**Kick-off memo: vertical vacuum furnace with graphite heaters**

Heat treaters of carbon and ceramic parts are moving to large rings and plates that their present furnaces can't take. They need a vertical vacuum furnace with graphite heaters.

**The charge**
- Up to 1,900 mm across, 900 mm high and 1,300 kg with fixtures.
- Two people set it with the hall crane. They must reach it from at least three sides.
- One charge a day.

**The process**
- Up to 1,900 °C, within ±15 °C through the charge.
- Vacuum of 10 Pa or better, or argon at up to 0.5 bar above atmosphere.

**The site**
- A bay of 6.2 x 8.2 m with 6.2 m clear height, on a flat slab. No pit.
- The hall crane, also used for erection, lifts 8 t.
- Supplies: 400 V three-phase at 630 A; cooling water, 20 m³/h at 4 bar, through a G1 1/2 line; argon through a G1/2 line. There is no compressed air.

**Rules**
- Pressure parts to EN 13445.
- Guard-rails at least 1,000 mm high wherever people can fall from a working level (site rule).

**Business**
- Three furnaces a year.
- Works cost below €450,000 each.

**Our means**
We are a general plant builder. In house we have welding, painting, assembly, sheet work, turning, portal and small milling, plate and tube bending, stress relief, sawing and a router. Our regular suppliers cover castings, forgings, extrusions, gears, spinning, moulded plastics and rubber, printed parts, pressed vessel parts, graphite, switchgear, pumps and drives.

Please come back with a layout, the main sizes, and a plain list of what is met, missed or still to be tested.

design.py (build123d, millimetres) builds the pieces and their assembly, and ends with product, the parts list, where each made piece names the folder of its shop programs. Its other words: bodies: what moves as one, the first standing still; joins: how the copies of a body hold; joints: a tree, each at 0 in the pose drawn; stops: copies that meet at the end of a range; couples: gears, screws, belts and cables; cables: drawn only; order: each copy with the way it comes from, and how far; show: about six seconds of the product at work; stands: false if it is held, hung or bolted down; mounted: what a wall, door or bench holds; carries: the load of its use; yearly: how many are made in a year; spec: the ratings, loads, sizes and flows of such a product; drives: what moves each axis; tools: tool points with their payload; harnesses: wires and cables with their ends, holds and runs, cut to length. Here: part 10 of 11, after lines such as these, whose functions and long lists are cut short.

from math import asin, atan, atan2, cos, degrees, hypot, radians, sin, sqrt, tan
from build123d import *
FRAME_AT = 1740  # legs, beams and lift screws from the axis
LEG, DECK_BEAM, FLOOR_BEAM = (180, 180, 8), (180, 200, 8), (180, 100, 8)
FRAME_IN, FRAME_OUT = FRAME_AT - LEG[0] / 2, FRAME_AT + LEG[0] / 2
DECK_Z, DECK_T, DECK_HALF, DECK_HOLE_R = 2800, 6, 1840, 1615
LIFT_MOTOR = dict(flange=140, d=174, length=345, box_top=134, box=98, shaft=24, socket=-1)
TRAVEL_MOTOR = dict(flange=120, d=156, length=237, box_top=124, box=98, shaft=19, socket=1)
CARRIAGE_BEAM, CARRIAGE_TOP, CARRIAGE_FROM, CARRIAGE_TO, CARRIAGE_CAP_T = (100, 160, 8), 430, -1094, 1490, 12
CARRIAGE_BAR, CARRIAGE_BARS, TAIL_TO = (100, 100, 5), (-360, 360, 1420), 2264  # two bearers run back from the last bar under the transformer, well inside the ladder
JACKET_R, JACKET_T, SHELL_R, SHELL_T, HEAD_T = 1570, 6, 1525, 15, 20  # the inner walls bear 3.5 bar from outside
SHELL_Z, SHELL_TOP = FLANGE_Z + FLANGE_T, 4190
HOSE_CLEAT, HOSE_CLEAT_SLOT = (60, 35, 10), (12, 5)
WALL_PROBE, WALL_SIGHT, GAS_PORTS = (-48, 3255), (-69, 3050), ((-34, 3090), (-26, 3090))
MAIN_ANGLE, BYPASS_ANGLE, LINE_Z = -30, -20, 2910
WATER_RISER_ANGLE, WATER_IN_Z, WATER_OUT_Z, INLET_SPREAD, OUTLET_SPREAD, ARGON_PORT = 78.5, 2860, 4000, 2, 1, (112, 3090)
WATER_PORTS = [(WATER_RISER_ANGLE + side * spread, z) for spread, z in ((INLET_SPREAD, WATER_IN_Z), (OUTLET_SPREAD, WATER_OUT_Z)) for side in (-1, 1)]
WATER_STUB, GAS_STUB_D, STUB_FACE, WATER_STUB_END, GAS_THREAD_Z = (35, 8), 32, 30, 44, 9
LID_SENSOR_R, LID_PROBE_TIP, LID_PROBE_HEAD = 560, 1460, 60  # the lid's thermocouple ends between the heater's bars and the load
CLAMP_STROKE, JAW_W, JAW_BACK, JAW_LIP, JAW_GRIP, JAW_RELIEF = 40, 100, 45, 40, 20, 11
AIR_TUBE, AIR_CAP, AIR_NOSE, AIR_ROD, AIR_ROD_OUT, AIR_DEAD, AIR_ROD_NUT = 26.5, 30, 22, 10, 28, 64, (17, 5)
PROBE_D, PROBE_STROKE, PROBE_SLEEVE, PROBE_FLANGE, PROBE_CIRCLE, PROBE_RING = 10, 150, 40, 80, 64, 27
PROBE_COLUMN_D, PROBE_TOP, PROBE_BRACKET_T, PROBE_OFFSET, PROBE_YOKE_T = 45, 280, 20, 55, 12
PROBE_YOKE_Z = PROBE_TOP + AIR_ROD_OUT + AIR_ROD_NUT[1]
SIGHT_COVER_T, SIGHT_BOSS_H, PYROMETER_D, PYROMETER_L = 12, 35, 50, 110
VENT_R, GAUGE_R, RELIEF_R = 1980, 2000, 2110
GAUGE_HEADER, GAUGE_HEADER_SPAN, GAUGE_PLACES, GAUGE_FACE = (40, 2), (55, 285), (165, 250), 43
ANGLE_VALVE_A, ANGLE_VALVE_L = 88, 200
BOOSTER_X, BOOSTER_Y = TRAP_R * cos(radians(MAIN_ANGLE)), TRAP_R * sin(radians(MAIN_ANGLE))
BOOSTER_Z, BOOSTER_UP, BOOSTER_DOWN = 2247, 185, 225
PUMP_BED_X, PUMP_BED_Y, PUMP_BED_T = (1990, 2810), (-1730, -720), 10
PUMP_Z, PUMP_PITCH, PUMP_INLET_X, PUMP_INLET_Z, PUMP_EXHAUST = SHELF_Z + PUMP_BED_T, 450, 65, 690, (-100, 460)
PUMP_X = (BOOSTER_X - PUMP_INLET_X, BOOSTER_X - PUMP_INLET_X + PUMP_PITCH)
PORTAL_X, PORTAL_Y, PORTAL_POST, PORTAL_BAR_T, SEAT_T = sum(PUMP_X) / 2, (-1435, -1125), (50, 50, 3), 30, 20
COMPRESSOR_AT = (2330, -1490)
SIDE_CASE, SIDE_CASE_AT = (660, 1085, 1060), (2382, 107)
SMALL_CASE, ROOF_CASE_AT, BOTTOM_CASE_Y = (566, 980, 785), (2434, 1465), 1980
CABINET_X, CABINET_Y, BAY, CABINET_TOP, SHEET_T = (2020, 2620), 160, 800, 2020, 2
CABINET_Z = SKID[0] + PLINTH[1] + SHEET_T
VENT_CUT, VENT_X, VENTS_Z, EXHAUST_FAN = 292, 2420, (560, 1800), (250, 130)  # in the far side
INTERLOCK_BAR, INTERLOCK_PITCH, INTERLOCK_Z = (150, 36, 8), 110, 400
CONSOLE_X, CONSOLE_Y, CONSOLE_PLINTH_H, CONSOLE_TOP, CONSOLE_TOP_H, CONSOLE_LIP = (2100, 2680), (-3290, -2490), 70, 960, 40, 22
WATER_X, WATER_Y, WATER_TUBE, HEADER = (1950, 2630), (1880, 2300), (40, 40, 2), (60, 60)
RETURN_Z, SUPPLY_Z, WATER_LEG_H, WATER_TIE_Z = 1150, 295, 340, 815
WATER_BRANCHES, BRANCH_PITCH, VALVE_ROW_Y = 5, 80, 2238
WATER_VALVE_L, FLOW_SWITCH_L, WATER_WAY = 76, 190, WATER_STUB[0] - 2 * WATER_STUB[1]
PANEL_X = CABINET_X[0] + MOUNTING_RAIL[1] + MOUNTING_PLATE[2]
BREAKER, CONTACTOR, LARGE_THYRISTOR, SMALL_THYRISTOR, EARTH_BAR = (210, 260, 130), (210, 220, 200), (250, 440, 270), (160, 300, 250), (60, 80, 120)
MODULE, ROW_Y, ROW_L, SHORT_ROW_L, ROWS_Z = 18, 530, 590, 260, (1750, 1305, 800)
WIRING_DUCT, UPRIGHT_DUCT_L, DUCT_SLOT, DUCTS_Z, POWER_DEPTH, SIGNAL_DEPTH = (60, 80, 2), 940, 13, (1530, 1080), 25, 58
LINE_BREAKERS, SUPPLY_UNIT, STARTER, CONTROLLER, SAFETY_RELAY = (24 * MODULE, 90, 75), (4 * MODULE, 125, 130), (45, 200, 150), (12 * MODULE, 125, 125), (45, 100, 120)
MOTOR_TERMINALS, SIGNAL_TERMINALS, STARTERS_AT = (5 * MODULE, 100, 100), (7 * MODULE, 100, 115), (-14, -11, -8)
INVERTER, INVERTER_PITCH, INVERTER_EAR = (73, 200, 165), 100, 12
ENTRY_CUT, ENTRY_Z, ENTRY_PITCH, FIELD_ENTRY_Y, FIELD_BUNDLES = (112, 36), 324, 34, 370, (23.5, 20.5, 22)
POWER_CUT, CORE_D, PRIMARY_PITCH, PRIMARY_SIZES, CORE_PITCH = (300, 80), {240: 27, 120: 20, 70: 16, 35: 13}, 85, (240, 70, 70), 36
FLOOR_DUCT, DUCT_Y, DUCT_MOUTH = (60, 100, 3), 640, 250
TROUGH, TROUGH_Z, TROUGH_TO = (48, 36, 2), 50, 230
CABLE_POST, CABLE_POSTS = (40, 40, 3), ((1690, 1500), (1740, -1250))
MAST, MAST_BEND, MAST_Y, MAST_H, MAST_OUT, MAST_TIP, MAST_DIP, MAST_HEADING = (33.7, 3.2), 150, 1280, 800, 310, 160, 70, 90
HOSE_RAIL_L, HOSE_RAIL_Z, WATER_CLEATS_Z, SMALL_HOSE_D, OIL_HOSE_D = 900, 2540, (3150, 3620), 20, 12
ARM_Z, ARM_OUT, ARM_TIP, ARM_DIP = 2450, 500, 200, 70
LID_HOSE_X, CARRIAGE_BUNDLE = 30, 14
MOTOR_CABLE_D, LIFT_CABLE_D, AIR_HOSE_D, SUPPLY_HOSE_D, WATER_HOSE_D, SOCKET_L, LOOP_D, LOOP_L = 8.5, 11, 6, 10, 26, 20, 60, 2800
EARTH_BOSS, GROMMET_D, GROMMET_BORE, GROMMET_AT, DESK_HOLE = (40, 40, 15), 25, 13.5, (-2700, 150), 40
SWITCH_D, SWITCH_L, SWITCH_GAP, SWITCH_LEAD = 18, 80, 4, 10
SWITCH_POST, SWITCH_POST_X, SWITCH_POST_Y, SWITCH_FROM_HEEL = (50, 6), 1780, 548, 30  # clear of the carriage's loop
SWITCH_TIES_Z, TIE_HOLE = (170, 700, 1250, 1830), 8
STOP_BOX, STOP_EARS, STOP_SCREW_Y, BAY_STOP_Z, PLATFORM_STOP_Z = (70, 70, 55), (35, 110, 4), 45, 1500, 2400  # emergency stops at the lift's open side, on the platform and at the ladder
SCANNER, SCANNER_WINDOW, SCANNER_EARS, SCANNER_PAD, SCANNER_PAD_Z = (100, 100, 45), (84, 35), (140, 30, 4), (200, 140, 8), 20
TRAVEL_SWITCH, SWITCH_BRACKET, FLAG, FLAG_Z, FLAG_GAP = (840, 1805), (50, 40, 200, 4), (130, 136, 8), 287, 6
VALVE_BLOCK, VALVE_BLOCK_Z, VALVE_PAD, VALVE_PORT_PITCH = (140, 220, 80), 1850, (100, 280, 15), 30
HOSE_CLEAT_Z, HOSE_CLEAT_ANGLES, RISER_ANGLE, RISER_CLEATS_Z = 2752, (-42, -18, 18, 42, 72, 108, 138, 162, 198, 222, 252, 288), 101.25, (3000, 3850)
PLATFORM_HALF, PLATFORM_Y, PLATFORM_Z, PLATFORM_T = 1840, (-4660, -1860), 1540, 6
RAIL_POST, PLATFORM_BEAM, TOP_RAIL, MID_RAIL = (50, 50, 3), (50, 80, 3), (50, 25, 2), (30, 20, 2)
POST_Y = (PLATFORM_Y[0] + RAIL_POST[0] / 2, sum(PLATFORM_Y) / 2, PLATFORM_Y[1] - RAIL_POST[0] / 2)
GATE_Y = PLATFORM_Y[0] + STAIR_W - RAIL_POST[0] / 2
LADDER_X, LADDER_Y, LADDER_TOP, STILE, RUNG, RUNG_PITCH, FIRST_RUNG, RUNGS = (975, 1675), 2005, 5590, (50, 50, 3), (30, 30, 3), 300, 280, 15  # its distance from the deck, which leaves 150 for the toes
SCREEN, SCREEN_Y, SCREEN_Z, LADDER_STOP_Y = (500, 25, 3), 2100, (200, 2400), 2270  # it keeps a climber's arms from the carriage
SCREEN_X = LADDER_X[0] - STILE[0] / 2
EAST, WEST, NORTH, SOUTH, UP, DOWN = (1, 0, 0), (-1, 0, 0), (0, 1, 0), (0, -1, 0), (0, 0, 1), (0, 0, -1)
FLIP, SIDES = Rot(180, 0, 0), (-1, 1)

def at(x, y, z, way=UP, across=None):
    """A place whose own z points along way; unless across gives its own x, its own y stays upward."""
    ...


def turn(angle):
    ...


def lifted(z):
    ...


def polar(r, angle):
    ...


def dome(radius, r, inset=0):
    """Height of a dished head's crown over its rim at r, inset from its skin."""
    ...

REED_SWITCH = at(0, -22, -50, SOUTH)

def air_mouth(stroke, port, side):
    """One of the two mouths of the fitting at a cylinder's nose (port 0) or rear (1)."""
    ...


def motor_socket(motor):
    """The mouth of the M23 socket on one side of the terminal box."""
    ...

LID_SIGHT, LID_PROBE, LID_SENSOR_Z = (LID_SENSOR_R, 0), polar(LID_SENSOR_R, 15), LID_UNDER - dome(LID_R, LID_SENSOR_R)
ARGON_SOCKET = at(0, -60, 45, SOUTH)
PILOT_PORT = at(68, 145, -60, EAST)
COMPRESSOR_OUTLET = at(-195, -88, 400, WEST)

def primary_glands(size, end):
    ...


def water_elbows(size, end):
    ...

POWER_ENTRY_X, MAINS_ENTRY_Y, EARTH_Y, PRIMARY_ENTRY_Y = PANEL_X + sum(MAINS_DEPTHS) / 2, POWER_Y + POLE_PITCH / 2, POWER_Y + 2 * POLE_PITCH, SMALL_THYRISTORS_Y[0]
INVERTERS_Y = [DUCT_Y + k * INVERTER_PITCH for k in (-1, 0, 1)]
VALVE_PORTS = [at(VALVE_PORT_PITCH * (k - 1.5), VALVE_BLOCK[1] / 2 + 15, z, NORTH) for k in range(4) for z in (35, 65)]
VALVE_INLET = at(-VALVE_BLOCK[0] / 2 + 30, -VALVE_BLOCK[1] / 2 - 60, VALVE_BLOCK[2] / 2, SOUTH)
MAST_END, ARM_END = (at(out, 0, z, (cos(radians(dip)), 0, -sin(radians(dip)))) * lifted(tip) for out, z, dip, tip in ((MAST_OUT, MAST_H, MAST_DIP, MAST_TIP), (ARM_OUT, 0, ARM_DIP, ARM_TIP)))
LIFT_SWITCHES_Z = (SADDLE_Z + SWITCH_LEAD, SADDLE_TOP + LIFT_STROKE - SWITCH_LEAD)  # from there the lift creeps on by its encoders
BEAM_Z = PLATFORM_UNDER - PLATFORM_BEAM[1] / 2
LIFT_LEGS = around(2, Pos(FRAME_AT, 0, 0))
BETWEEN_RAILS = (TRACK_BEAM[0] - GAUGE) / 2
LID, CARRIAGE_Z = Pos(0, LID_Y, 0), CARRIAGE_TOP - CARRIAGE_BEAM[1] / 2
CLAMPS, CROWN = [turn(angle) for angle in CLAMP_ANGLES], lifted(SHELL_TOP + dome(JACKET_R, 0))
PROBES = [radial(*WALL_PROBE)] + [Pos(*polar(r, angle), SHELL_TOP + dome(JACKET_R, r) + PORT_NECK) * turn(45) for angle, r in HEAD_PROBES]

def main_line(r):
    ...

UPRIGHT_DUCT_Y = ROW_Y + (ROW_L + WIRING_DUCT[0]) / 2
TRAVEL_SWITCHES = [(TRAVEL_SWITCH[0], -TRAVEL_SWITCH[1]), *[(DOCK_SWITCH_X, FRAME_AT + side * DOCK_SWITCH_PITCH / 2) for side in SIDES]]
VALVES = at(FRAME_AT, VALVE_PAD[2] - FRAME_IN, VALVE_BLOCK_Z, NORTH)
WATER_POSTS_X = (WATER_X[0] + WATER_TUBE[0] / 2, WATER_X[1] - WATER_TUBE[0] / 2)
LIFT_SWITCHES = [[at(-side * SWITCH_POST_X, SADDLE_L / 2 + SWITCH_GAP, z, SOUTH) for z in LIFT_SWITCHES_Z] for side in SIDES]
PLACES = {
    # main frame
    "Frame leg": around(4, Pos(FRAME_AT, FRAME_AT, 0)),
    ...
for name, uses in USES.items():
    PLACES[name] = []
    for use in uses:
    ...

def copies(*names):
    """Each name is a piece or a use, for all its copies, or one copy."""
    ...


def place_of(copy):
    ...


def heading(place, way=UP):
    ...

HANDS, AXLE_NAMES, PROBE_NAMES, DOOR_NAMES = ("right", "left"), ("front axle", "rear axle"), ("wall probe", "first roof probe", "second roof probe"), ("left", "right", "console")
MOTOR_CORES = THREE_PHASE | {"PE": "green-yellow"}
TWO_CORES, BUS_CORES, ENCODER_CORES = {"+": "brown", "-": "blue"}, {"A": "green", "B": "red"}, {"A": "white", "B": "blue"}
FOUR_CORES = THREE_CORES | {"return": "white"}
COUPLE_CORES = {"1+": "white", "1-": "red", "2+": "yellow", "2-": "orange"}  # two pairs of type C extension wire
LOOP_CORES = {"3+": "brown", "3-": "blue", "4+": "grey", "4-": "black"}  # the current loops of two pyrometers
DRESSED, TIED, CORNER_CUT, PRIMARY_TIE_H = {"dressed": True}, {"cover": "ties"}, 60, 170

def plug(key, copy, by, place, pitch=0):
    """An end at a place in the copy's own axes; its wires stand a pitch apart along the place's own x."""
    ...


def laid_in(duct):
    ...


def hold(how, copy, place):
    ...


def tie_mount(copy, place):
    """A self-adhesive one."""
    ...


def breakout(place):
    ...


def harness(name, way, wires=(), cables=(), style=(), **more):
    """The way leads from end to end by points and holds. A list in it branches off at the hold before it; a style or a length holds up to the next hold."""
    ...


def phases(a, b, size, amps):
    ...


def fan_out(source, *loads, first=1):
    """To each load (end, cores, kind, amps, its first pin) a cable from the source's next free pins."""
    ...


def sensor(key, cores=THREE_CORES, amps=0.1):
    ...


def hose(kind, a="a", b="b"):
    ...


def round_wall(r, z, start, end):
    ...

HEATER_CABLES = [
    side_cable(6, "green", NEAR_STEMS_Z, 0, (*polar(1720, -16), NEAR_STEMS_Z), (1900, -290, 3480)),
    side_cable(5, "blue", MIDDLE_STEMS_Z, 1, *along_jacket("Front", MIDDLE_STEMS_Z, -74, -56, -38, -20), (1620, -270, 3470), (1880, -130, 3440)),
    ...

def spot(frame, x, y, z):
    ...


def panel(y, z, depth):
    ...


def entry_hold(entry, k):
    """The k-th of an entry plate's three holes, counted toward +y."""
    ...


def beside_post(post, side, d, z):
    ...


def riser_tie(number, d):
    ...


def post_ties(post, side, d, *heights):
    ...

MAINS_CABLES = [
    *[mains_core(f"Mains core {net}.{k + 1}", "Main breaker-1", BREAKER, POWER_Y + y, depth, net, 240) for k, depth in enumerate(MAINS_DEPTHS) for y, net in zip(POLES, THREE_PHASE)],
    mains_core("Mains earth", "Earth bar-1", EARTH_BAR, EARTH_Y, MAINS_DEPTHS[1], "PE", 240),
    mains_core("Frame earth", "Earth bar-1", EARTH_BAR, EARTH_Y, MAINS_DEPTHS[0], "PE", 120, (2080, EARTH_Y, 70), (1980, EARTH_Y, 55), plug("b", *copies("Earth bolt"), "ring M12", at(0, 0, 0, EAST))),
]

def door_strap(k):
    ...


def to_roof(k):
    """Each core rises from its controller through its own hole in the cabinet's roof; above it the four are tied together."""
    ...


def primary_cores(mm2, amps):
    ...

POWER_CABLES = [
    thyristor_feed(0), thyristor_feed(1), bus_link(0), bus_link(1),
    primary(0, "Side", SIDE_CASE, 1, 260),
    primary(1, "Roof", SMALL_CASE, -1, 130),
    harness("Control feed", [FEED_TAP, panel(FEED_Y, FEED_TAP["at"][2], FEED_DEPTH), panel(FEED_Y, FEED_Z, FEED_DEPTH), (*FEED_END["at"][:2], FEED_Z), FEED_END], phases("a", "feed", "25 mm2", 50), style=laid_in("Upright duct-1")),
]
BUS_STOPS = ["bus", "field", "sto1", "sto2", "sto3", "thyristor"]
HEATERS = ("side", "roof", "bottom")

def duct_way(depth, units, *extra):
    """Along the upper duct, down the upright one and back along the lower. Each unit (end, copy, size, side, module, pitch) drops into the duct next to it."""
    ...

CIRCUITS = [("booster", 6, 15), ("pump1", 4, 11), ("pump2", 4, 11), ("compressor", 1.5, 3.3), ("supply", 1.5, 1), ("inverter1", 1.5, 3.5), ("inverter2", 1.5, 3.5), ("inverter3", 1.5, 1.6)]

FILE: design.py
INVERTERS_AT = [round((y - ROW_Y) / MODULE) for y in INVERTERS_Y]
POWER_LOOM = harness(
    "400 V loom",
    duct_way(POWER_DEPTH, [
        *[(f"q{k + 1}", "Line breakers-1", LINE_BREAKERS, -1, 3 * k - 9, MODULE) for k in range(len(CIRCUITS))],
        *[(f"{CIRCUITS[k][0]}{tail}", f"Motor starter-{k + 1}", STARTER, side, n, 14) for k, n in enumerate(STARTERS_AT) for tail, side in (("", 1), ("_out", -1))],
        *[(key, "Motor terminals-1", MOTOR_TERMINALS, 1, k - 15, 6) for k, key in enumerate(("x1", "x2", "x3", "compressor"))],
        ("supply", "Supply unit-1", SUPPLY_UNIT, -1, -13, 8),
        *[(f"inverter{k + 1}", f"Inverter-{k + 1}", INVERTER, 1, n, 8) for k, n in enumerate(INVERTERS_AT)],
    ]),
    [wire for k, (key, size, amps) in enumerate(CIRCUITS) for wire in phases(f"q{k + 1}", key, f"{size} mm2", amps) + phases(f"{key}_out", f"x{k + 1}", f"{size} mm2", amps) * (k < 3)],
    style=DRESSED, after="Signal terminals-1",
)


def pair(net, a, pin, b, other_pin, size=0.75, amps=0.5):
    return [[f"{net} {sign}", f"{a}.{pin + k}", f"{b}.{other_pin + k}", f"{size} mm2 {colour}", amps] for k, (sign, colour) in enumerate(TWO_CORES.items())]


def to_power_bay(key, copy, size, z):
    return [panel(UPRIGHT_DUCT_Y, z, SIGNAL_DEPTH), plug(key, copy, "ferrule", at(-size[0] / 2, z - place_of(copy).position.Z, SIGNAL_DEPTH, WEST), 5)]


CONTROL_LOOM = harness(
    "24 V loom",
    duct_way(
        SIGNAL_DEPTH,
        [
            ("supply", "Supply unit-1", SUPPLY_UNIT, -1, -15, 5), ("plc", "Controller-1", CONTROLLER, 1, -2, 5), ("relay", "Safety relay-1", SAFETY_RELAY, 1, 12, 5),
            ("outputs", "Controller-1", CONTROLLER, -1, -2, 5), ("bus", "Controller-1", CONTROLLER, -1, 4, 5), ("safe", "Safety relay-1", SAFETY_RELAY, -1, 12, 3.5),
            ("field", "Signal terminals-1", SIGNAL_TERMINALS, 1, -5, 5), ("stop", "Signal terminals-1", SIGNAL_TERMINALS, 1, -8, 3.5),
            ("limiter", "Temperature limiter-1", SAFETY_RELAY, 1, 9, 3.2), ("couples", "Temperature limiter-1", SAFETY_RELAY, -1, 9, 3.5),
            *[(f"coil{k + 1}", f"Motor starter-{k + 1}", STARTER, -1, n, 8) for k, n in enumerate(STARTERS_AT)],
            *[(f"sto{k + 1}", f"Inverter-{k + 1}", INVERTER, 1, n, 5) for k, n in enumerate(INVERTERS_AT)],
        ],
        laid_in("Upright duct-1"), breakout(Pos(*panel(UPRIGHT_DUCT_Y, ROWS_Z[1] + 45, SIGNAL_DEPTH))),
        to_power_bay("thyristor", "Large thyristor-1", LARGE_THYRISTOR, ROWS_Z[1]), [DRESSED, *to_power_bay("contactor", "Heater contactor-1", CONTACTOR, ROWS_Z[1] - 12 * MODULE)],
    ),
    pair("controller", "supply", 1, "plc", 1, 1.5, 1) + pair("relay", "supply", 3, "relay", 1, 1.5, 1) + pair("field", "supply", 5, "field", 3, 4, 12)
    + pair("stop 1", "safe", 9, "stop", 1) + pair("stop 2", "safe", 11, "stop", 3) + pair("trip", "outputs", 7, "relay", 3) + pair("contactor", "safe", 7, "contactor", 1)
    + pair("relay", "relay", 1, "limiter", 1, 1.5) + pair("too hot", "limiter", 3, "relay", 5) + [wire for k, heater in enumerate(HEATERS) for wire in pair(f"{heater} couple", "field", 2 * k + 5, "couples", 2 * k + 1, 0.5, 0.01)]
    + [wire for k, heater in enumerate(HEATERS) for wire in pair(f"{heater} pyrometer", "stop", 2 * k + 5, "limiter", 2 * k + 5, 0.5, 0.02)]
    + [wire for k in range(3) for wire in pair(f"coil {k + 1}", "outputs", 2 * k + 1, f"coil{k + 1}", 1) + pair(f"torque off {k + 1}", "safe", 2 * k + 1, f"sto{k + 1}", 3)],
    [cable for a, b in zip(BUS_STOPS, BUS_STOPS[1:]) for cable in fan_out(a, sensor(b, BUS_CORES))],
    after="Signal terminals-1",
)


def signal_terminals(tier, x=0, pitch=4.5):
    return plug("x", "Signal terminals-1", "ferrule", at(x, -SIGNAL_TERMINALS[1] / 2, 35 + 25 * tier, SOUTH, EAST), pitch)


FAN_END = plug("fan", "Filter fan-1", "ferrule", at(-75, 0, -50, WEST), 5)
FAN_CABLE = harness("Fan cable", [signal_terminals(2), (*signal_terminals(2)["at"][:2], 640), (2230, FAN_END["at"][1], 640), (2280, *FAN_END["at"][1:]), FAN_END], cables=fan_out("x", ("fan", TWO_CORES, "1.5", 1.7)))
FAN_TERMINALS, FAN_LANE_X, FAN_RISER = signal_terminals(2, -12), 2450, (2250, CABINET_Y + 2 * BAY - SHEET_T - 4.5)
EXHAUST_FAN_CABLE = harness(
    "Exhaust fan cable",
    [
        FAN_TERMINALS, (*FAN_TERMINALS["at"][:2], 690), (2330, 390, 560), (FAN_LANE_X - 20, 430, 370), (FAN_LANE_X, 500, 295), *[tie_mount("Cabinet floor-1", at(FAN_LANE_X, y, CABINET_Z + 4.5, NORTH)) for y in (600, 1050, 1500)],
        (FAN_LANE_X - 10, 1600, CABINET_Z + 15), (FAN_RISER[0] + 50, FAN_RISER[1] - 30, CABINET_Z + 45), *[tie_mount("Vent side-1", Pos(*FAN_RISER, z)) for z in (420, 800, 1200, 1600)],
        (FAN_RISER[0] - 30, FAN_RISER[1] - 55, VENTS_Z[1]), plug("exhaust", "Exhaust fan-1", "ferrule", at(EXHAUST_FAN[0] / 2, 0, -60, EAST), 5),
    ],
    cables=fan_out("x", ("exhaust", TWO_CORES, "1.5", 5)),
)


def floor_mount(y):
    return tie_mount("Cabinet floor-1", at(INTERLOCK_LANE_X, y, CABINET_Z + 6, NORTH))


def to_door_switch(k):
    end = plug(f"door{k + 1}", f"Door switch-{k + 1}", "lead", at(0, 0, -SWITCH_L, DOWN))
    return [(INTERLOCK_LANE_X + 40, end["at"][1] - 20, INTERLOCK_Z - 20), end]


INTERLOCK_LANE_X, INTERLOCK_END = 2400, signal_terminals(2, 2 * MODULE)
INTERLOCK_HARNESS = harness(
    "Interlock harness",
    [INTERLOCK_END, TIED, (*INTERLOCK_END["at"][:2], 640), (2330, 460, 420), (INTERLOCK_LANE_X, 520, 290), floor_mount(600), TIED, floor_mount(800), to_door_switch(0), to_door_switch(1)],
    cables=fan_out("x", sensor("door1", FOUR_CORES), sensor("door2", FOUR_CORES)), after="Door switch-2",
)


# Field cables leave through the cabinet's back in three bundles; two of them go forward in the trough
def to_field(k, terminals):
    """Down from the terminals, out through the back, and to a corner behind the cabinet."""
    entry, (x, y, _) = entry_hold("Field", k), terminals["at"]
    lane = entry["at"][1]
    return [terminals, TIED, (x, y, 620), (PANEL_X + 65, lane, 480), (PANEL_X + 65, lane, ENTRY_Z), entry, (BEHIND_X, lane, ENTRY_Z)]


def into_trough(k):
    lane, (x, z) = FIELD_ENTRY_Y + (k - 1) * ENTRY_PITCH, TROUGH_LANES[k]
    return [laid_in("Cable trough-1"), (BEHIND_X, lane, z), (x, lane, z)]


def pump_branch(k):
    gland = plug(f"pump{k + 1}", f"Vane pump-{k + 1}", "ferrule", at(-45, PUMP_CABLE_Y - BOOSTER_Y - 70, 346, WEST), 5)
    x, y, z = gland["at"]
    return [*[(PUMP_X[0], PUMP_CABLE_Y, PUMP_Z + 15), (PORTAL_X, PUMP_CABLE_Y, PUMP_Z + 15)] * k, (x - 120, PUMP_CABLE_Y, PUMP_Z + 40), (x - 100, y, z - 20), gland]


BEHIND_X, TROUGH_LANES, PUMP_CABLE_Y = 1955, ((FRAME_OUT + 33, TROUGH_Z + 15), (FRAME_OUT + 11, TROUGH_Z + 11)), -1620
POST_2_Y, PUMP_BUNDLE = CABLE_POSTS[1][1], FIELD_BUNDLES[0]
PUMP_HARNESS = harness(
    "Pump harness",
    [
        *to_field(0, plug("x", "Motor terminals-1", "ferrule", at(0, -MOTOR_TERMINALS[1] / 2, 60, SOUTH, EAST), 5.5)), *into_trough(0),
        (TROUGH_LANES[0][0], POST_2_Y + 150, TROUGH_LANES[0][1]), (TROUGH_LANES[0][0], POST_2_Y + 50, 160), beside_post(1, EAST, PUMP_BUNDLE, 210), *post_ties(1, EAST, PUMP_BUNDLE, 270),
        [beside_post(1, EAST, PUMP_BUNDLE, 340), (2030, COMPRESSOR_AT[1] - 88, 340), plug("compressor", "Compressor-1", "ferrule", lifted(-60) * COMPRESSOR_OUTLET, 5)],
        *post_ties(1, EAST, PUMP_BUNDLE, 640, PUMP_Z - 70),
        [beside_post(1, EAST, PUMP_BUNDLE, PUMP_Z + 10), (1920, PUMP_CABLE_Y, PUMP_Z + 10), breakout(at(PUMP_BED_X[0], PUMP_CABLE_Y, PUMP_Z + 10, EAST)), pump_branch(0), pump_branch(1)],
        *post_ties(1, EAST, 12, 1550, BOOSTER_Z - 100), (CABLE_POSTS[1][0] + 50, POST_2_Y - 40, BOOSTER_Z - 15), (BOOSTER_X - 248, -1700, BOOSTER_Z), plug("booster", "Booster-1", "ferrule", at(-248, -640, 0, NORTH, UP), 5),
    ],
    cables=fan_out("x", *[(key, MOTOR_CORES, str(min(size, 4) if key == "booster" else min(size, 2.5)), amps) for key, size, amps in CIRCUITS[:4]]),
)


def to_desk(key, copy, by, place):
    end = plug(key, copy, by, place)
    return [(CONSOLE_X[0] + 80, GROMMET_AT[0], 620), (*end["at"][:2], 780), end]


def stop_box(k, x=0):
    return plug(f"stop{k}", f"Stop box-{k}", "lead", at(x, -STOP_BOX[1] / 2, 20, SOUTH))


def scanner(k, side):
    return plug(f"scanner{k}", f"Safety scanner-{k}", "lead", at(side * SCANNER[0] / 2, -35, 25, (side, 0, 0)))


def to_platform_stop():
    """Along the floor, up the platform's leg, and by its beam to the post at the stairs."""
    x, y = PLATFORM_HALF + 3.5, GATE_Y + RAIL_POST[0] / 2 + 3.5
    leg = [tie_mount("Platform leg-1", Pos(x, POST_Y[1], z)) for z in (200, 750, 1300)]
    post = [tie_mount("Stair post-2", Pos(x + 8, y, z)) for z in (1650, 2150)]
    floor = [(x + 10, POST_Y[1] + way, 12) for way in (550, 330, 120)]
    return [*floor, (x + 3, POST_Y[1] + 20, 70), *leg, (x, POST_Y[1], BEAM_Z), tie_mount("Platform side beam-3", at(x, (y + POST_Y[1]) / 2, BEAM_Z, SOUTH)), (x + 6, y + 60, BEAM_Z + 10), (x + 8, y + 12, BEAM_Z + 60), *post, stop_box(2, -22)]


LANE_X, LANE_Z = TROUGH_LANES[1]
CONTROL_HARNESS = harness(
    "Control harness",
    [
        *to_field(1, signal_terminals(1)), *into_trough(1), breakout(at(LANE_X, POST_2_Y + 50, LANE_Z, NORTH)),
        [
            (LANE_X, POST_2_Y - 30, LANE_Z + 20), (LANE_X, POST_2_Y - 60, 160), beside_post(1, SOUTH, 10, 250), *post_ties(1, SOUTH, 10, 400, 950, 1500), beside_post(1, SOUTH, 120, 1620),
            spot(VALVES, 40, -230, 40), plug("valves", "Valve block-1", "M23", at(40, -VALVE_BLOCK[1] / 2, 40, SOUTH)),
        ],
        laid_in("Cable trough-1"), breakout(at(LANE_X, -1500, LANE_Z, NORTH)),
        [
            (LANE_X, -1540, LANE_Z), (LANE_X, -1600, 115), tie_mount("Floor beam-1", at(FRAME_AT, -1610, FLOOR_BEAM[1] + 6, WEST)), [(FRAME_IN - 30, -1570, 100), (FRAME_IN - 35, -1480, 58), scanner(3, -1)],
            (FRAME_IN - 100, -1625, 105), (FRAME_IN - 200, -1720, 105), tie_mount("Floor beam-4", at(1200, -1720, FLOOR_BEAM[1] + 5, WEST)),
            [(TRAVEL_SWITCH[0] + 150, -1725, 104), (TRAVEL_SWITCH[0], 15 - TRAVEL_SWITCH[1], 125), plug("rolled_out", "Limit switch-5", "lead", at(0, 0, -SWITCH_L, DOWN))],
            (900, -1730, 104), (720, -1770, 104), tie_mount("Floor beam-4", at(550, -1805, FLOOR_BEAM[1] + 3.5, WEST)), (380, -1812, 106), (280, -1855, 95), (170, -1865, 55), scanner(2, -1),
        ],
        laid_in("Cable trough-1"), (LANE_X + 15, -1860, LANE_Z), (LANE_X + 15, -1960, 12), breakout(at(LANE_X + 15, -2000, 12, NORTH)),
        {"cover": "braid"}, breakout(at(LANE_X + 15, GROMMET_AT[0] + 200, 12, NORTH)), to_platform_stop(), TIED, (LANE_X + 60, GROMMET_AT[0] + 40, 60),
        hold("by", "Console grommet-1", PLACES["Console grommet"][0]), (CONSOLE_X[0] + 80, *GROMMET_AT), breakout(Pos(CONSOLE_X[0] + 80, GROMMET_AT[0], 550)),
        to_desk("stop", "Stop button-1", "M12 4", at(0, 0, -47, DOWN)), to_desk("computer", "Monitor-1", "M12 4", at(-9, 0, 0, DOWN)),
    ],
    cables=fan_out(
        "x", ("valves", TWO_CORES, "0.75", 2), (*sensor("valves", BUS_CORES), 3), sensor("rolled_out"), sensor("stop", FOUR_CORES), ("computer", TWO_CORES, "0.75", 2.5), (*sensor("computer", BUS_CORES), 3),
        sensor("stop2", FOUR_CORES), (*sensor("valves", COUPLE_CORES | LOOP_CORES), 5), sensor("scanner2", FOUR_CORES, 0.2), sensor("scanner3", FOUR_CORES, 0.2),
    ),
)
KEYBOARD_ENDS = plug("a", "Keyboard-1", "lead", FLIP), plug("b", "Monitor-1", "USB-A", at(9, 0, 0, DOWN, NORTH))
KEYBOARD_CABLE = harness("Keyboard cable", [KEYBOARD_ENDS[0], *[(*end["at"][:2], CONSOLE_TOP - 90) for end in KEYBOARD_ENDS], KEYBOARD_ENDS[1]], cables=hose({"kind": "USB cable", "d": 4, "amps": 0.1}))


def up_switch_post(post):
    """Tied to the post's edge, with a cable round to each switch's tail, and on the left post to the stop button."""
    x, behind = LIFT_SWITCHES[post][0].position.X, SWITCH_POST_Y + 90
    ties = [hold("tie", f"Switch post-{post + 1}", Pos(x + SWITCH_CABLE_AT, SWITCH_POST_Y, z)) for z in SWITCH_TIES_Z]
    down, up = (
        [(x + SWITCH_CABLE_AT, SWITCH_POST_Y, z), (x, behind, z), (x, behind, LIFT_SWITCHES_Z[k]), plug(f"{HANDS[post]}_{key}", f"Limit switch-{2 * post + k + 1}", "lead", at(0, 0, -SWITCH_L, DOWN))]
        for k, (key, z) in enumerate((("down", 220), ("up", 1900)))
    )
    stop = [(x + 15, behind - 25, BAY_STOP_Z - 190), (x - 40, behind - 20, BAY_STOP_Z - 150), stop_box(1)]
    return [ties[0], down, *ties[1:3], *[stop] * post, ties[3], *up]


def on_rear_beam(x):
    return tie_mount("Floor beam-2", at(x, REAR_LANE_Y, FLOOR_BEAM[1] + 7, WEST))


def to_ladder_stop():
    """Behind the left stile's foot, and up the screen."""
    x = SCREEN_X + 3.5
    ties = [tie_mount("Ladder screen-1", Pos(x, LADDER_STOP_Y, z)) for z in (330, 800, 1300)]
    return [(980, 1760, 106), (SCREEN_X - 20, 1860, 104), (SCREEN_X - 15, LADDER_Y, 90), (x, LADDER_STOP_Y - 60, 110), *ties, stop_box(3)]


def flow_branches():
    way = []
    for k, copy in enumerate(copies("Flow switch")):
        end = plug(f"flow{k + 1}", copy, "lead", at(0, -44, 60, DOWN))
        x, y, _ = end["at"]
        way += [breakout(at(x - 45, y, RETURN_Z, EAST))] * (k < WATER_BRANCHES - 1) + [[(x, y, RETURN_Z), end]]
    return way


SWITCH_CABLE_AT, FLOOR_LANE_X, REAR_LANE_Y, STAND_CABLE = SWITCH_POST[0] - SWITCH_FROM_HEEL + 4, FRAME_OUT + 30, 1720, (WATER_POSTS_X[0], WATER_Y[0] - 7)

SWITCH_HARNESS = harness(
    "Switch harness",
    [
        *to_field(2, signal_terminals(0, pitch=3)), TIED, (FLOOR_LANE_X, FIELD_ENTRY_Y + ENTRY_PITCH, 20), breakout(at(FLOOR_LANE_X, SWITCH_POST_Y - 60, 20, NORTH)),
        [(FLOOR_LANE_X, SWITCH_POST_Y, 20), (FRAME_OUT + 15, SWITCH_POST_Y, 105), *up_switch_post(0)],
        TIED, breakout(at(FLOOR_LANE_X, 1480, 20, NORTH)),
        [
            TIED, (FLOOR_LANE_X, 1560, 25), (FLOOR_LANE_X, 1620, 115), (FRAME_IN - 100, 1630, 108), (FRAME_IN - 200, REAR_LANE_Y, 108), on_rear_beam(1350),
            TIED, on_rear_beam(1100), to_ladder_stop(), TIED, on_rear_beam(650),
            *[[(x + 90, y, 106), (x, y, 112), plug(f"dock{k + 1}", f"Limit switch-{k + 6}", "lead", at(0, 0, -SWITCH_L, DOWN))] for k, (x, y) in enumerate(TRAVEL_SWITCHES[1:])],
            *[item for x in (200, -300, -850, -1400) for item in (TIED, on_rear_beam(x))], [(-1490, 1770, 106), (-1560, 1855, 98), (-1690, 1865, 55), scanner(1, 1)],
            TIED, (100 - FRAME_IN, 1660, 106), (SWITCH_CABLE_AT - SWITCH_POST_X, 1590, 106),
            *[tie_mount("Floor beam-3", at(SWITCH_CABLE_AT - SWITCH_POST_X, y, FLOOR_BEAM[1] + 5, SOUTH)) for y in (1400, 850)], (SWITCH_CABLE_AT - SWITCH_POST_X, SWITCH_POST_Y + 20, 108), *up_switch_post(1),
        ],
        (FLOOR_LANE_X, 1680, 110), (1920, 1830, 260), *[item for z in (420, 740, 1050) for item in (TIED, hold("tie", "Water post-1", Pos(*STAND_CABLE, z)))], TIED, (*STAND_CABLE, RETURN_Z), *flow_branches(),
    ],
    cables=fan_out(
        "x", *[sensor(f"{hand}_{key}") for hand in HANDS for key in ("down", "up")], sensor("dock1"), sensor("dock2"), sensor("stop1", FOUR_CORES), sensor("stop3", FOUR_CORES), sensor("scanner1", FOUR_CORES, 0.2),
        *[sensor(f"flow{k + 1}", TWO_CORES) for k in range(WATER_BRANCHES)],
    ),
)


# Lift motors, 3.5 A each, and travel motor, 1.6 A: an inverter each, and a screened cable through the cabinet's back
def to_inverter(k, *branches):
    entry, terminals = entry_hold("Cable", k), plug("inverter", f"Inverter-{k + 1}", "ferrule", at(0, -INVERTER[1] / 2, INVERTER[2] - 30, SOUTH, EAST), 8)
    (x, y, _), lane = terminals["at"], entry["at"][1]
    return [(BEHIND_X - 10, lane, ENTRY_Z), entry, *branches, (x, lane, ENTRY_Z), (x, y, 560), terminals]


def motor_cable(amps):
    return [cable | {"d": MOTOR_CABLE_D} for cable in fan_out("inverter", ("motor", MOTOR_CORES, "1.5 screened robot", amps))]


def hybrid_cable(amps):
    """A screened pair inside it carries the encoder's supply and data, by which the two screws are kept in step; another lifts the brake."""
    pair = [[f"encoder {net}", str(pin), str(pin), f"{colour} 0.34 mm2", 0.1] for pin, (net, colour) in enumerate(ENCODER_CORES.items(), len(MOTOR_CORES) + 1)]
    pair += [[f"brake {net}", str(pin), str(pin), f"{colour} 0.75 mm2", 1.2] for pin, (net, colour) in enumerate(TWO_CORES.items(), len(MOTOR_CORES) + 3)]
    return [cable | {"d": LIFT_CABLE_D, "cores": cable["cores"] + pair} for cable in motor_cable(amps)]


def lift_cable(k, *way):
    """It turns away from the saddle first."""
    over = [spot(LIFT_LEGS[k], 250, -184, 430), spot(LIFT_LEGS[k], 340, -184, 420)]
    return harness(f"{HANDS[k].title()} lift motor cable", [plug("motor", f"Lift motor-{k + 1}", "M23", motor_socket(LIFT_MOTOR)), *over, *way, *to_inverter(k)], cables=hybrid_cable(3.5))


LIFT_CABLES = [
    lift_cable(0, (2100, -60, 345), (2030, 90, 230), (1975, 200, 165), (1950, 480, 165), (1900, 580, 230)),
    lift_cable(1, (-1975, 330, 30), (-1950, 560, 60), (-1850, DUCT_Y, 115), (-1650, DUCT_Y, 112), *[(x, DUCT_Y, 20) for x in range(-1400, 1401, 350)], (1650, DUCT_Y, 112), (1800, DUCT_Y, 140), (1890, DUCT_Y, 260)),
]

# The carriage takes its heater's mains, its motor's cable and its water by one sleeved loop, which hangs from the frame's arm to its mast
MAST_FRAME, ARM_FRAME, LOOP_SIDE = PLACES["Cable mast"][0], PLACES["Cable arm"][0], (MAST[0] + LOOP_D) / 2 + 0.5


def water_ends(circuit):
    return plug(f"valve{circuit}", f"Water valve-{circuit}", "fitting", lifted(WATER_VALVE_L)), plug(f"switch{circuit}", f"Flow switch-{circuit}", "fitting", lifted(FLOW_SWITCH_L))


def circuit_hoses(*circuits, d=WATER_HOSE_D):
    return [line for n in circuits for line in hose({"kind": "water hose", "d": d}, f"valve{n}", f"in{n}") + hose({"kind": "red water hose", "d": d}, f"out{n}", f"switch{n}")]


def elbow(key, heater, k):
    return plug(key, f"{heater} transformer-1", "fitting", water_elbows(*((SIDE_CASE, 1) if heater == "Side" else (SMALL_CASE, -1)))[k])


def stub_end(key, copy):
    return plug(key, *copies(copy), "fitting", lifted(WATER_STUB_END))


def on_carriage(*points):
    return [spot(LID, *xyz) for xyz in points]


def to_travel_motor():
    """Along the third cross bar and the left beam, then over the axle to the socket."""
    x, y = BETWEEN_RAILS + (MOTOR_CABLE_D + 1) / 2, CARRIAGE_BARS[2] - (CARRIAGE_BAR[0] + MOTOR_CABLE_D + 1) / 2
    z, end = CARRIAGE_TOP - CARRIAGE_BAR[1] / 2, plug("motor", "Travel motor-1", "M23", motor_socket(TRAVEL_MOTOR))
    ties = [tie_mount("Carriage bar-3", LID * at(across, y, z, WEST)) for across in range(700, -701, -350)]
    beam_tie = tie_mount("Carriage beam-1", LID * at(x, 880, z, SOUTH))
    return [*on_carriage((960, 1335, 450), (820, y, z)), *ties, *on_carriage((x + 70, y - 10, z), (x, y - 130, z)), beam_tie, *on_carriage((-860, 720, 440), (-850, 560, 500), (-930, 440, 520)), end]


def to_lid_sensors():
    """Along the right beam and over the axle to the second cross bar, where the two cables part."""
    x, z = -BETWEEN_RAILS - 5, CARRIAGE_TOP - CARRIAGE_BAR[1] / 2
    pyrometer, couple = plug("pyrometer3", "Pyrometer-3", "M12 4", lifted(PYROMETER_L + 16)), plug("couple4", "Lid thermocouple-1", "lead", lifted(LID_PROBE_HEAD))
    return [
        TIED, spot(MAST_FRAME, 0, -LOOP_SIDE, 150), *on_carriage((935, 1230, 450), (x, 1100, z)), tie_mount("Carriage beam-2", LID * at(x, 950, z, SOUTH)),
        TIED, *on_carriage((850, 760, 420), (800, 560, 440)), tie_mount("Carriage bar-2", LID * at(760, CARRIAGE_BARS[1], CARRIAGE_TOP + 5, SOUTH)),
        [*on_carriage((700, 180, 450), (*LID_PROBE, 600)), couple], *on_carriage((740, 80, 435), (610, 0, 435), (*LID_SIGHT, 490)), pyrometer,
    ]


LID_TERMINALS = signal_terminals(2, -40)
CARRIAGE_HARNESS = harness(
    "Carriage harness",
    [
        *to_roof(2), TIED, (POWER_ENTRY_X, PRIMARY_ENTRY_Y + PRIMARY_PITCH, ARM_Z), spot(ARM_FRAME, 0, LOOP_SIDE, 0),
        hold("tie", "Cable arm-1", ARM_FRAME * at(170, LOOP_SIDE, 0, EAST)),
        [
            {"length": 360}, *post_ties(0, EAST, 47, ARM_Z - 250, 1950), [(1800, 1560, 1700), (1920, 1720, 1620), (2050, 1870, 1590), water_ends(1)[1]],
            *post_ties(0, EAST, 34, 1450, 1000), [(1800, 1570, 760), (1920, 1850, 640), (2060, 2178, 560), water_ends(1)[0]],
            *post_ties(0, EAST, CARRIAGE_BUNDLE, 400), TIED, (1730, 1420, 160), (1750, 1280, 125), (1770, 1000, 125), (1850, 740, 200),
            *to_inverter(2, [TIED, (PANEL_X + 70, DUCT_Y + ENTRY_PITCH, ENTRY_Z + 20), (PANEL_X + 90, 560, 480), (*LID_TERMINALS["at"][:2], 600), LID_TERMINALS]),
        ],
        {"cover": "sleeve", "length": 485}, spot(ARM_FRAME, ARM_OUT - MAST_BEND, LOOP_SIDE, 0), hold("tie", "Cable arm-1", ARM_FRAME * ARM_END * Pos(LOOP_SIDE, 0, -20)),
        {"cover": "sleeve", "length": LOOP_L}, hold("tie", "Cable mast-1", MAST_FRAME * MAST_END * Pos(-LOOP_SIDE, 0, -20)),
        {"cover": "sleeve", "length": 505}, spot(MAST_FRAME, MAST_BEND, -LOOP_SIDE, MAST_H), hold("tie", "Cable mast-1", MAST_FRAME * Pos(0, -LOOP_SIDE, MAST_H - MAST_BEND)),
        [*on_carriage((1020, 1215, 920), (900, 1260, 840), (760, 1460, 920), (700, 1570, 1110), (690, 1550, 1250)), stub_end("out1", "Lid water stub-2")],
        {"cover": "sleeve"}, hold("tie", "Cable mast-1", MAST_FRAME * Pos(0, 3 - LOOP_SIDE, 280)),
        [spot(MAST_FRAME, 0, -LOOP_SIDE, 120), *to_travel_motor()], to_lid_sensors(),
        [TIED, spot(MAST_FRAME, 0, -LOOP_SIDE, 150), *on_carriage((1050, 1420, 480), (850, 1650, 470), (560, 1820, 480)), plug("primary", "Bottom transformer-1", "screw", primary_glands(SMALL_CASE, -1), 40)],
        [*on_carriage((950, 1230, 520), (700, 1420, 460), (480, 1620, 490)), elbow("in1", "Bottom", 0)],
    ],
    cables=primary_cores(PRIMARY_SIZES[2], 130) + motor_cable(1.6) + circuit_hoses(1) + fan_out("x", sensor("pyrometer3", FOUR_CORES), sensor("couple4", COUPLE_CORES)),
)
# The lid's hose spans the rear axle, from cross bar to cross bar
LID_HOSE_TIE = hold("tie", copies("Carriage cleat")[0], PLACES["Carriage cleat"][0] * at(0, 0, HOSE_CLEAT[2] + (WATER_HOSE_D + 1) / 2, EAST))
LID_HOSE = harness(
    "Lid hose",
    [elbow("a", "Bottom", 1), *on_carriage((370, 1560, 470), (330, 1400, 445), (60, 700, 460)), LID_HOSE_TIE, *on_carriage((15, 140, 470), (3, 15, 580)), stub_end("b", "Lid water stub-1")],
    cables=hose({"kind": "water hose", "d": WATER_HOSE_D}),
)


# Water from the plant, reduced to 2 bar, to the supply header, which has a gauge and blows off at 2.5 bar. Each circuit has a valve and a flow switch:
# 1 bottom transformer with its cables and stems, then the lid; 2 and 3 roof and side transformer with theirs; 4 and 5 the chamber
def to_stand(k, circuits, x, z, *way):
    """Two hoses go on together behind the cabinet, and part over the valves (0) or the flow switches (1)."""
    ends = [water_ends(n)[k] for n in circuits]
    (near, y, top), _ = [end["at"] for end in ends]
    return [TIED, *way, (x, 1750, z), breakout(at(near - 130, y, top + 100 + 25 * circuits[0], EAST)), *[[(end["at"][0] - 35, y, top + 70 + 25 * circuits[0]), end] for end in ends]]


def under_rail(x):
    return hold("tie", "Hose rail-1", at(x, FRAME_AT, HOSE_RAIL_Z - (CABLE_POST[1] + 63) / 2, WEST))


def wall_stub(key, k):
    angle, z = WATER_PORTS[k]
    way = [(*polar(1700, angle), z - 210), (*polar(1770, angle), z - 80)] if k > 1 else [(*polar(1870, angle), z)]
    return [*way, stub_end(key, f"Water stub-{k + 1}")]


def to_elbow(key, heater, k):
    end = elbow(key, heater, k)
    return [(2020, (end["at"][1] + 1240) / 2, 2540), end]


WATER_HOSES = [
    harness(
        "Transformer hoses",
        [
            *post_ties(0, SOUTH, 34, 900), to_stand(0, (2, 3), 1970, 620, (1780, 1440, 690), (1940, 1560, 620)), TIED, *post_ties(0, SOUTH, 34, 1330), TIED, *post_ties(0, SOUTH, 48, 1800),
            to_stand(1, (2, 3), 1970, 1560, (1780, 1430, 1590), (1940, 1560, 1540)), TIED, *post_ties(0, SOUTH, 48, 2080), TIED, (1760, 1420, 2250), breakout(at(1900, 1340, 2330, (1, -1, 1))),
            *[to_elbow(f"{way}{n}", heater, k) for n, heater in ((2, "Roof"), (3, "Side")) for k, way in enumerate(("in", "out"))],
        ],
        cables=circuit_hoses(2, 3, d=SMALL_HOSE_D),
    ),
    harness(
        "Chamber hoses",
        [
            *post_ties(0, NORTH, 44, 720), to_stand(0, (4, 5), 1880, 520, (1780, 1590, 520)), TIED, *post_ties(0, NORTH, 44, 1200), TIED, *post_ties(0, NORTH, 62, 1620),
            to_stand(1, (4, 5), 1880, 1450, (1780, 1590, 1420)), TIED, *post_ties(0, NORTH, 62, 2300), TIED, (1620, 1600, 2470), under_rail(1350), TIED, under_rail(850),
            TIED, (680, 1830, 2520), breakout(at(540, 1880, 2720, (-1, 0, 2))), *[wall_stub(f"in{k + 4}", k) for k in range(2)],
            TIED, (440, 1850, 2920), (340, 1630, 3010), riser_tie(3, 44), TIED, riser_tie(4, 44), *[wall_stub(f"out{k + 4}", k + 2) for k in range(2)],
        ],
        cables=circuit_hoses(4, 5),
    ),
]


# Each vane pump sends its oil through one of the filter's two bowls
def oil_hose(pump, k):
    side = SIDES[pump]
    a, b = plug("a", "Oil filter-1", "fitting", at(50 * side, 70 + 32 * k, -18, (side, 0, 0))), plug("b", f"Vane pump-{pump + 1}", "fitting", Pos(side * (70 * k - 100), 105, 490))
    return harness(f"Oil hose {'AB'[k]}{pump + 1}", [a, (b["at"][0] + 15 * side, a["at"][1], a["at"][2] - 40), b], cables=hose({"kind": "black oil hose", "d": OIL_HOSE_D}), after=f"Vane pump-{pump + 1}")


OIL_HOSES = [oil_hose(pump, k) for pump in range(2) for k in range(2)]

# Air, 6 bar, from the compressor to the valve block: a valve each for the eight clamps, the wall probe and the two roof probes, and a double one for main and bypass valve
AIR_HOSE = {"kind": "PU hose", "d": AIR_HOSE_D}


def air_hose(name, *way, kind=AIR_HOSE):
    return harness(name, way, cables=hose(kind))


def valve_port(key, valve, k):
    return plug(key, "Valve block-1", "fitting", VALVE_PORTS[2 * valve + k])


def fork(key, cylinder, k, side):
    """A mouth that takes no hose is plugged."""
    return plug(key, cylinder, "fitting", air_mouth(CLAMP_STROKE if "Clamp" in cylinder else PROBE_STROKE, k, side))


CLAMP_CHAIN = [f"Clamp cylinder-{n}" for n in (8, 1, 2, 3, 4, 5, 6, 7)]


def clamp_hoses(k):
    """To the first cylinder, and between the two in each of the other three corners; the hoses that pass a beam lie in the ring harness."""
    first = air_hose(f"Clamp hose {'AB'[k]}1", valve_port("a", 3, k), (1600 + 30 * k, -1480, 2400), (1450 + 60 * k, -1100, 2610), fork("b", CLAMP_CHAIN[0], k, -1))
    return [first, *[air_hose(f"Clamp hose {'AB'[k]}{n + 2}", fork("a", CLAMP_CHAIN[n], k, 1), fork("b", CLAMP_CHAIN[n + 1], k, -1)) for n in (1, 3, 5)]]


def wall_probe_hose(k):
    way = [(1560, -1500, 2350), (1200, -1220, 2580), (*polar(1580, -46 + k), DECK_Z), (*polar(1620, -42), 3000), (*polar(1840 - 150 * k, -42.5), 3200)]
    return air_hose(f"Wall probe hose {'AB'[k]}", valve_port("a", 2, k), *way, fork("b", "Probe cylinder-1", k, 1))


AIR_HOSES = [
    air_hose("Air supply hose", plug("a", "Compressor-1", "fitting", COMPRESSOR_OUTLET), (1900, -1580, 430), (1790, -1595, 650), plug("b", "Valve block-1", "fitting", VALVE_INLET), kind=AIR_HOSE | {"d": SUPPLY_HOSE_D}),
    air_hose("Main valve hose", valve_port("a", 0, 0), (1860, -1400, 2450), (1920, -1100, 2700), (2030, -980, 2950), plug("b", "Main valve-1", "fitting", PILOT_PORT)),
    air_hose("Bypass valve hose", valve_port("a", 0, 1), (1880, -1400, 2400), (1960, -900, 2560), plug("b", "Bypass valve-1", "fitting", at(0, -48, ANGLE_VALVE_L - 30, SOUTH))),
    *clamp_hoses(0), *clamp_hoses(1), wall_probe_hose(0), wall_probe_hose(1),
    *[air_hose(f"Roof probe hose {'AB'[k]}", fork("a", "Probe cylinder-2", k, 1), fork("b", "Probe cylinder-3", k, 1)) for k in range(2)],
]


# The chamber's instruments end on the valve block's input modules
def inputs(key, pins, place):
    return plug(key, "Valve block-1", f"M23 {pins}", place)


def to_thermocouple(k):
    """A loop from the cylinder's side takes up the stroke."""
    tie = hold("tie", f"Probe cylinder-{k + 1}", PROBES[k] * Pos(PROBE_CABLE_X, 0, 130))
    head = plug(f"couple{k + 1}", copies("Wall thermocouple", "Roof thermocouple")[k], "lead", at(10, 0, PROBE_YOKE_Z + 38, EAST))
    return [spot(PROBES[k], PROBE_CABLE_X, 0, 25), tie, {"length": 480}, spot(PROBES[k], 210, 0, 300), head]


def to_pyrometer(k):
    frame, top = PLACES["Pyrometer"][k], PYROMETER_L + 110
    return [spot(frame, -80, 0, -55), spot(frame, -80, 0, top), spot(frame, 0, 0, top), plug(f"pyrometer{k + 1}", f"Pyrometer-{k + 1}", "M12 4", lifted(PYROMETER_L + 16))]


def ring_way(riser):
    """From cleat to cleat above the jaws. Two hoses leave at the cleats beside the beams, and a switch's cable at the cleat before each cylinder."""
    way, jaws = [], iter(enumerate(CLAMP_CHAIN))
    for k, angle in enumerate(HOSE_CLEAT_ANGLES):
        d, z, side = 20 if angle < RISER_ANGLE else 13, HOSE_CLEAT_Z, 1 if angle % 90 > 60 else -1
        way += [TIED, *round_wall(JACKET_R + d / 2 + 2, z, HOSE_CLEAT_ANGLES[k - 1], angle)[1:-1] * (k > 0)]
        way += [hold("tie", f"Hose cleat-{k + 1}", turn(angle) * at(JACKET_R + HOSE_CLEAT[2] + (d + 1) / 2, 0, z, NORTH))]
        if abs(angle % 90 - 45) > 15:
            n = 2 * round(angle / 90) + (side < 0)
            way += [[fork(f"{'ab'[i]}{n}", CLAMP_CHAIN[n], i, side)] for i in range(2)]
        if side < 0:
            n, cylinder = next(jaws)
            way += [[plug(f"jaw{n}", cylinder, "lead", REED_SWITCH)]]
        way += [riser] * (angle < RISER_ANGLE < angle + 30)
    return way


def laid_on_chamber(loom):
    """Tied to its cleats before the chamber is lowered through the deck; its ends are plugged when all units stand."""
    for node in [*loom["ends"].values(), *loom["holds"].values()]:
        if "on" in node or "cylinder" in node.get("tie", ""):
            node["after"] = "Argon valve-1"
    return loom | {"after": copies("Side lead bolt")[-1]}


def on_head(r, angle):
    return *polar(r, angle), SHELL_TOP + dome(JACKET_R, r) + 15


def to_gauge(k):
    end = plug(f"gauge{k + 1}", f"Vacuum gauge-{k + 1}", "lead", at(0, 16.5, 65, NORTH))
    return [spot(GAUGE_FRAME, -GAUGE_PLACES[k], 0, 65), spot(GAUGE_FRAME, -GAUGE_PLACES[k], end["at"][2] - LINE_Z, 65), end]


PROBE_CABLE_X, GAUGE_FRAME, ON_DECK = PROBE_OFFSET + AIR_TUBE / 2 + 3, main_line(GAUGE_R), DECK_Z + 8
INSTRUMENT_HARNESSES = [
    harness(
        "Wall instrument harness",
        [
            inputs("x", 19, Pos(0, 60, VALVE_BLOCK[2])), TIED, beside_post(1, SOUTH, 100, VALVE_BLOCK_Z + 80), *post_ties(1, SOUTH, 15, 2050, 2450),
            TIED, beside_post(1, SOUTH, 15, 2540), (DECK_HALF + 30, -1350, 2540), (DECK_HALF + 30, -1350, ON_DECK + 10), breakout(at(1740, -1350, ON_DECK + 10, WEST)),
            [
                TIED, (1600, -1350, ON_DECK + 10), spot(GAUGE_FRAME, -380, 0, 65), breakout(GAUGE_FRAME * at(-300, 0, 65, EAST)), to_gauge(1), breakout(GAUGE_FRAME * at(-215, 0, 65, EAST)), to_gauge(0),
                spot(GAUGE_FRAME, -100, 0, 65), breakout(GAUGE_FRAME * at(-100, 100, 65, NORTH)),
                [spot(GAUGE_FRAME, -100, 174, 65), spot(GAUGE_FRAME, 0, 174, 110), plug("vent", "Vent valve-1", "lead", at(0, 42, 80, NORTH))],
                spot(GAUGE_FRAME, -100, 205, 65), spot(GAUGE_FRAME, 0, 205, 200), plug("main_valve", "Main valve-1", "lead", at(0, 205, -45, DOWN)),
            ],
            (1500, -1350, ON_DECK), (*polar(1630, -40), ON_DECK), breakout(turn(-43) * at(1630, 0, ON_DECK, NORTH)),
            [spot(PROBES[0], PROBE_CABLE_X, ON_DECK - WALL_PROBE[1], 58), *to_thermocouple(0)],
            *round_wall(1630, ON_DECK, -48, -72), *to_pyrometer(0),
        ],
        cables=fan_out("x", sensor("gauge1"), sensor("gauge2"), sensor("vent", TWO_CORES, 0.35), sensor("main_valve"), sensor("couple1", COUPLE_CORES), sensor("pyrometer1", FOUR_CORES)),
    ),
    laid_on_chamber(harness(
        "Ring harness",
        [
            inputs("x", 12, at(VALVE_BLOCK[0] / 2, 70, 25, EAST)), TIED, (1540, -1605, 2020), breakout(Pos(1620, -1570, 2250)), [valve_port("down", 1, 0)], [valve_port("up", 1, 1)],
            [TIED, (1500, -1580, 1950), inputs("y", 16, at(VALVE_BLOCK[0] / 2, 0, 55, EAST))], (1500, -1520, 2500), (1130, -1270, 2690),
            *ring_way([
                TIED, *round_wall(1582, HOSE_CLEAT_Z + 30, 78, 95), (*polar(1590, RISER_ANGLE - 1), DECK_Z + 40), riser_tie(1, 15),
                [(*polar(1620, RISER_ANGLE + 1.5), 3060), (*polar(1640, ARGON_PORT[0] - 1.5), 2930), plug("argon", "Argon valve-1", "M12 4", ARGON_SOCKET)], TIED, riser_tie(2, 15),
                TIED, (*polar(1585, RISER_ANGLE), 4250), (*polar(1470, RISER_ANGLE), 4410), breakout(at(*on_head(1200, RISER_ANGLE), heading(turn(RISER_ANGLE), (-1, 0, 0.4)))),
                [(-380, 1000, 4670), fork("withdraw", "Probe cylinder-2", 1, -1)], [(-400, 1020, 4780), fork("insert", "Probe cylinder-2", 0, -1)],
                to_thermocouple(1), [on_head(1110, 99), on_head(1030, 93), *to_thermocouple(2)], *[on_head(1090 - 8 * k, 98 - k) for k in range(0, 25, 6)], *to_pyrometer(1),
            ]),
        ],
        cables=[
            *hose(AIR_HOSE, "down", "insert"), *hose(AIR_HOSE, "up", "withdraw"), *[line for k in "ab" for n in range(0, len(CLAMPS), 2) for line in hose(AIR_HOSE, f"{k}{n}", f"{k}{n + 1}")],
            *fan_out("x", sensor("couple2", TWO_CORES), sensor("couple3", TWO_CORES), sensor("pyrometer2", FOUR_CORES), sensor("argon", FOUR_CORES, 0.35)),
            *fan_out("y", *[(f"jaw{n}", TWO_CORES, "0.14", 0.01) for n in range(len(CLAMPS))]),
        ],
    )),
]
HARNESSES = [
    *[harness(f"Heater cable {k + 1}", way, cables=cable) for k, (way, cable) in enumerate(HEATER_CABLES)],
    *MAINS_CABLES, door_strap(0), door_strap(1), *POWER_CABLES, POWER_LOOM, CONTROL_LOOM, FAN_CABLE, EXHAUST_FAN_CABLE, INTERLOCK_HARNESS, PUMP_HARNESS, CONTROL_HARNESS, KEYBOARD_CABLE, SWITCH_HARNESS, *LIFT_CABLES,
    CARRIAGE_HARNESS, LID_HOSE, *WATER_HOSES, *OIL_HOSES, *INSTRUMENT_HARNESSES, *AIR_HOSES,
]
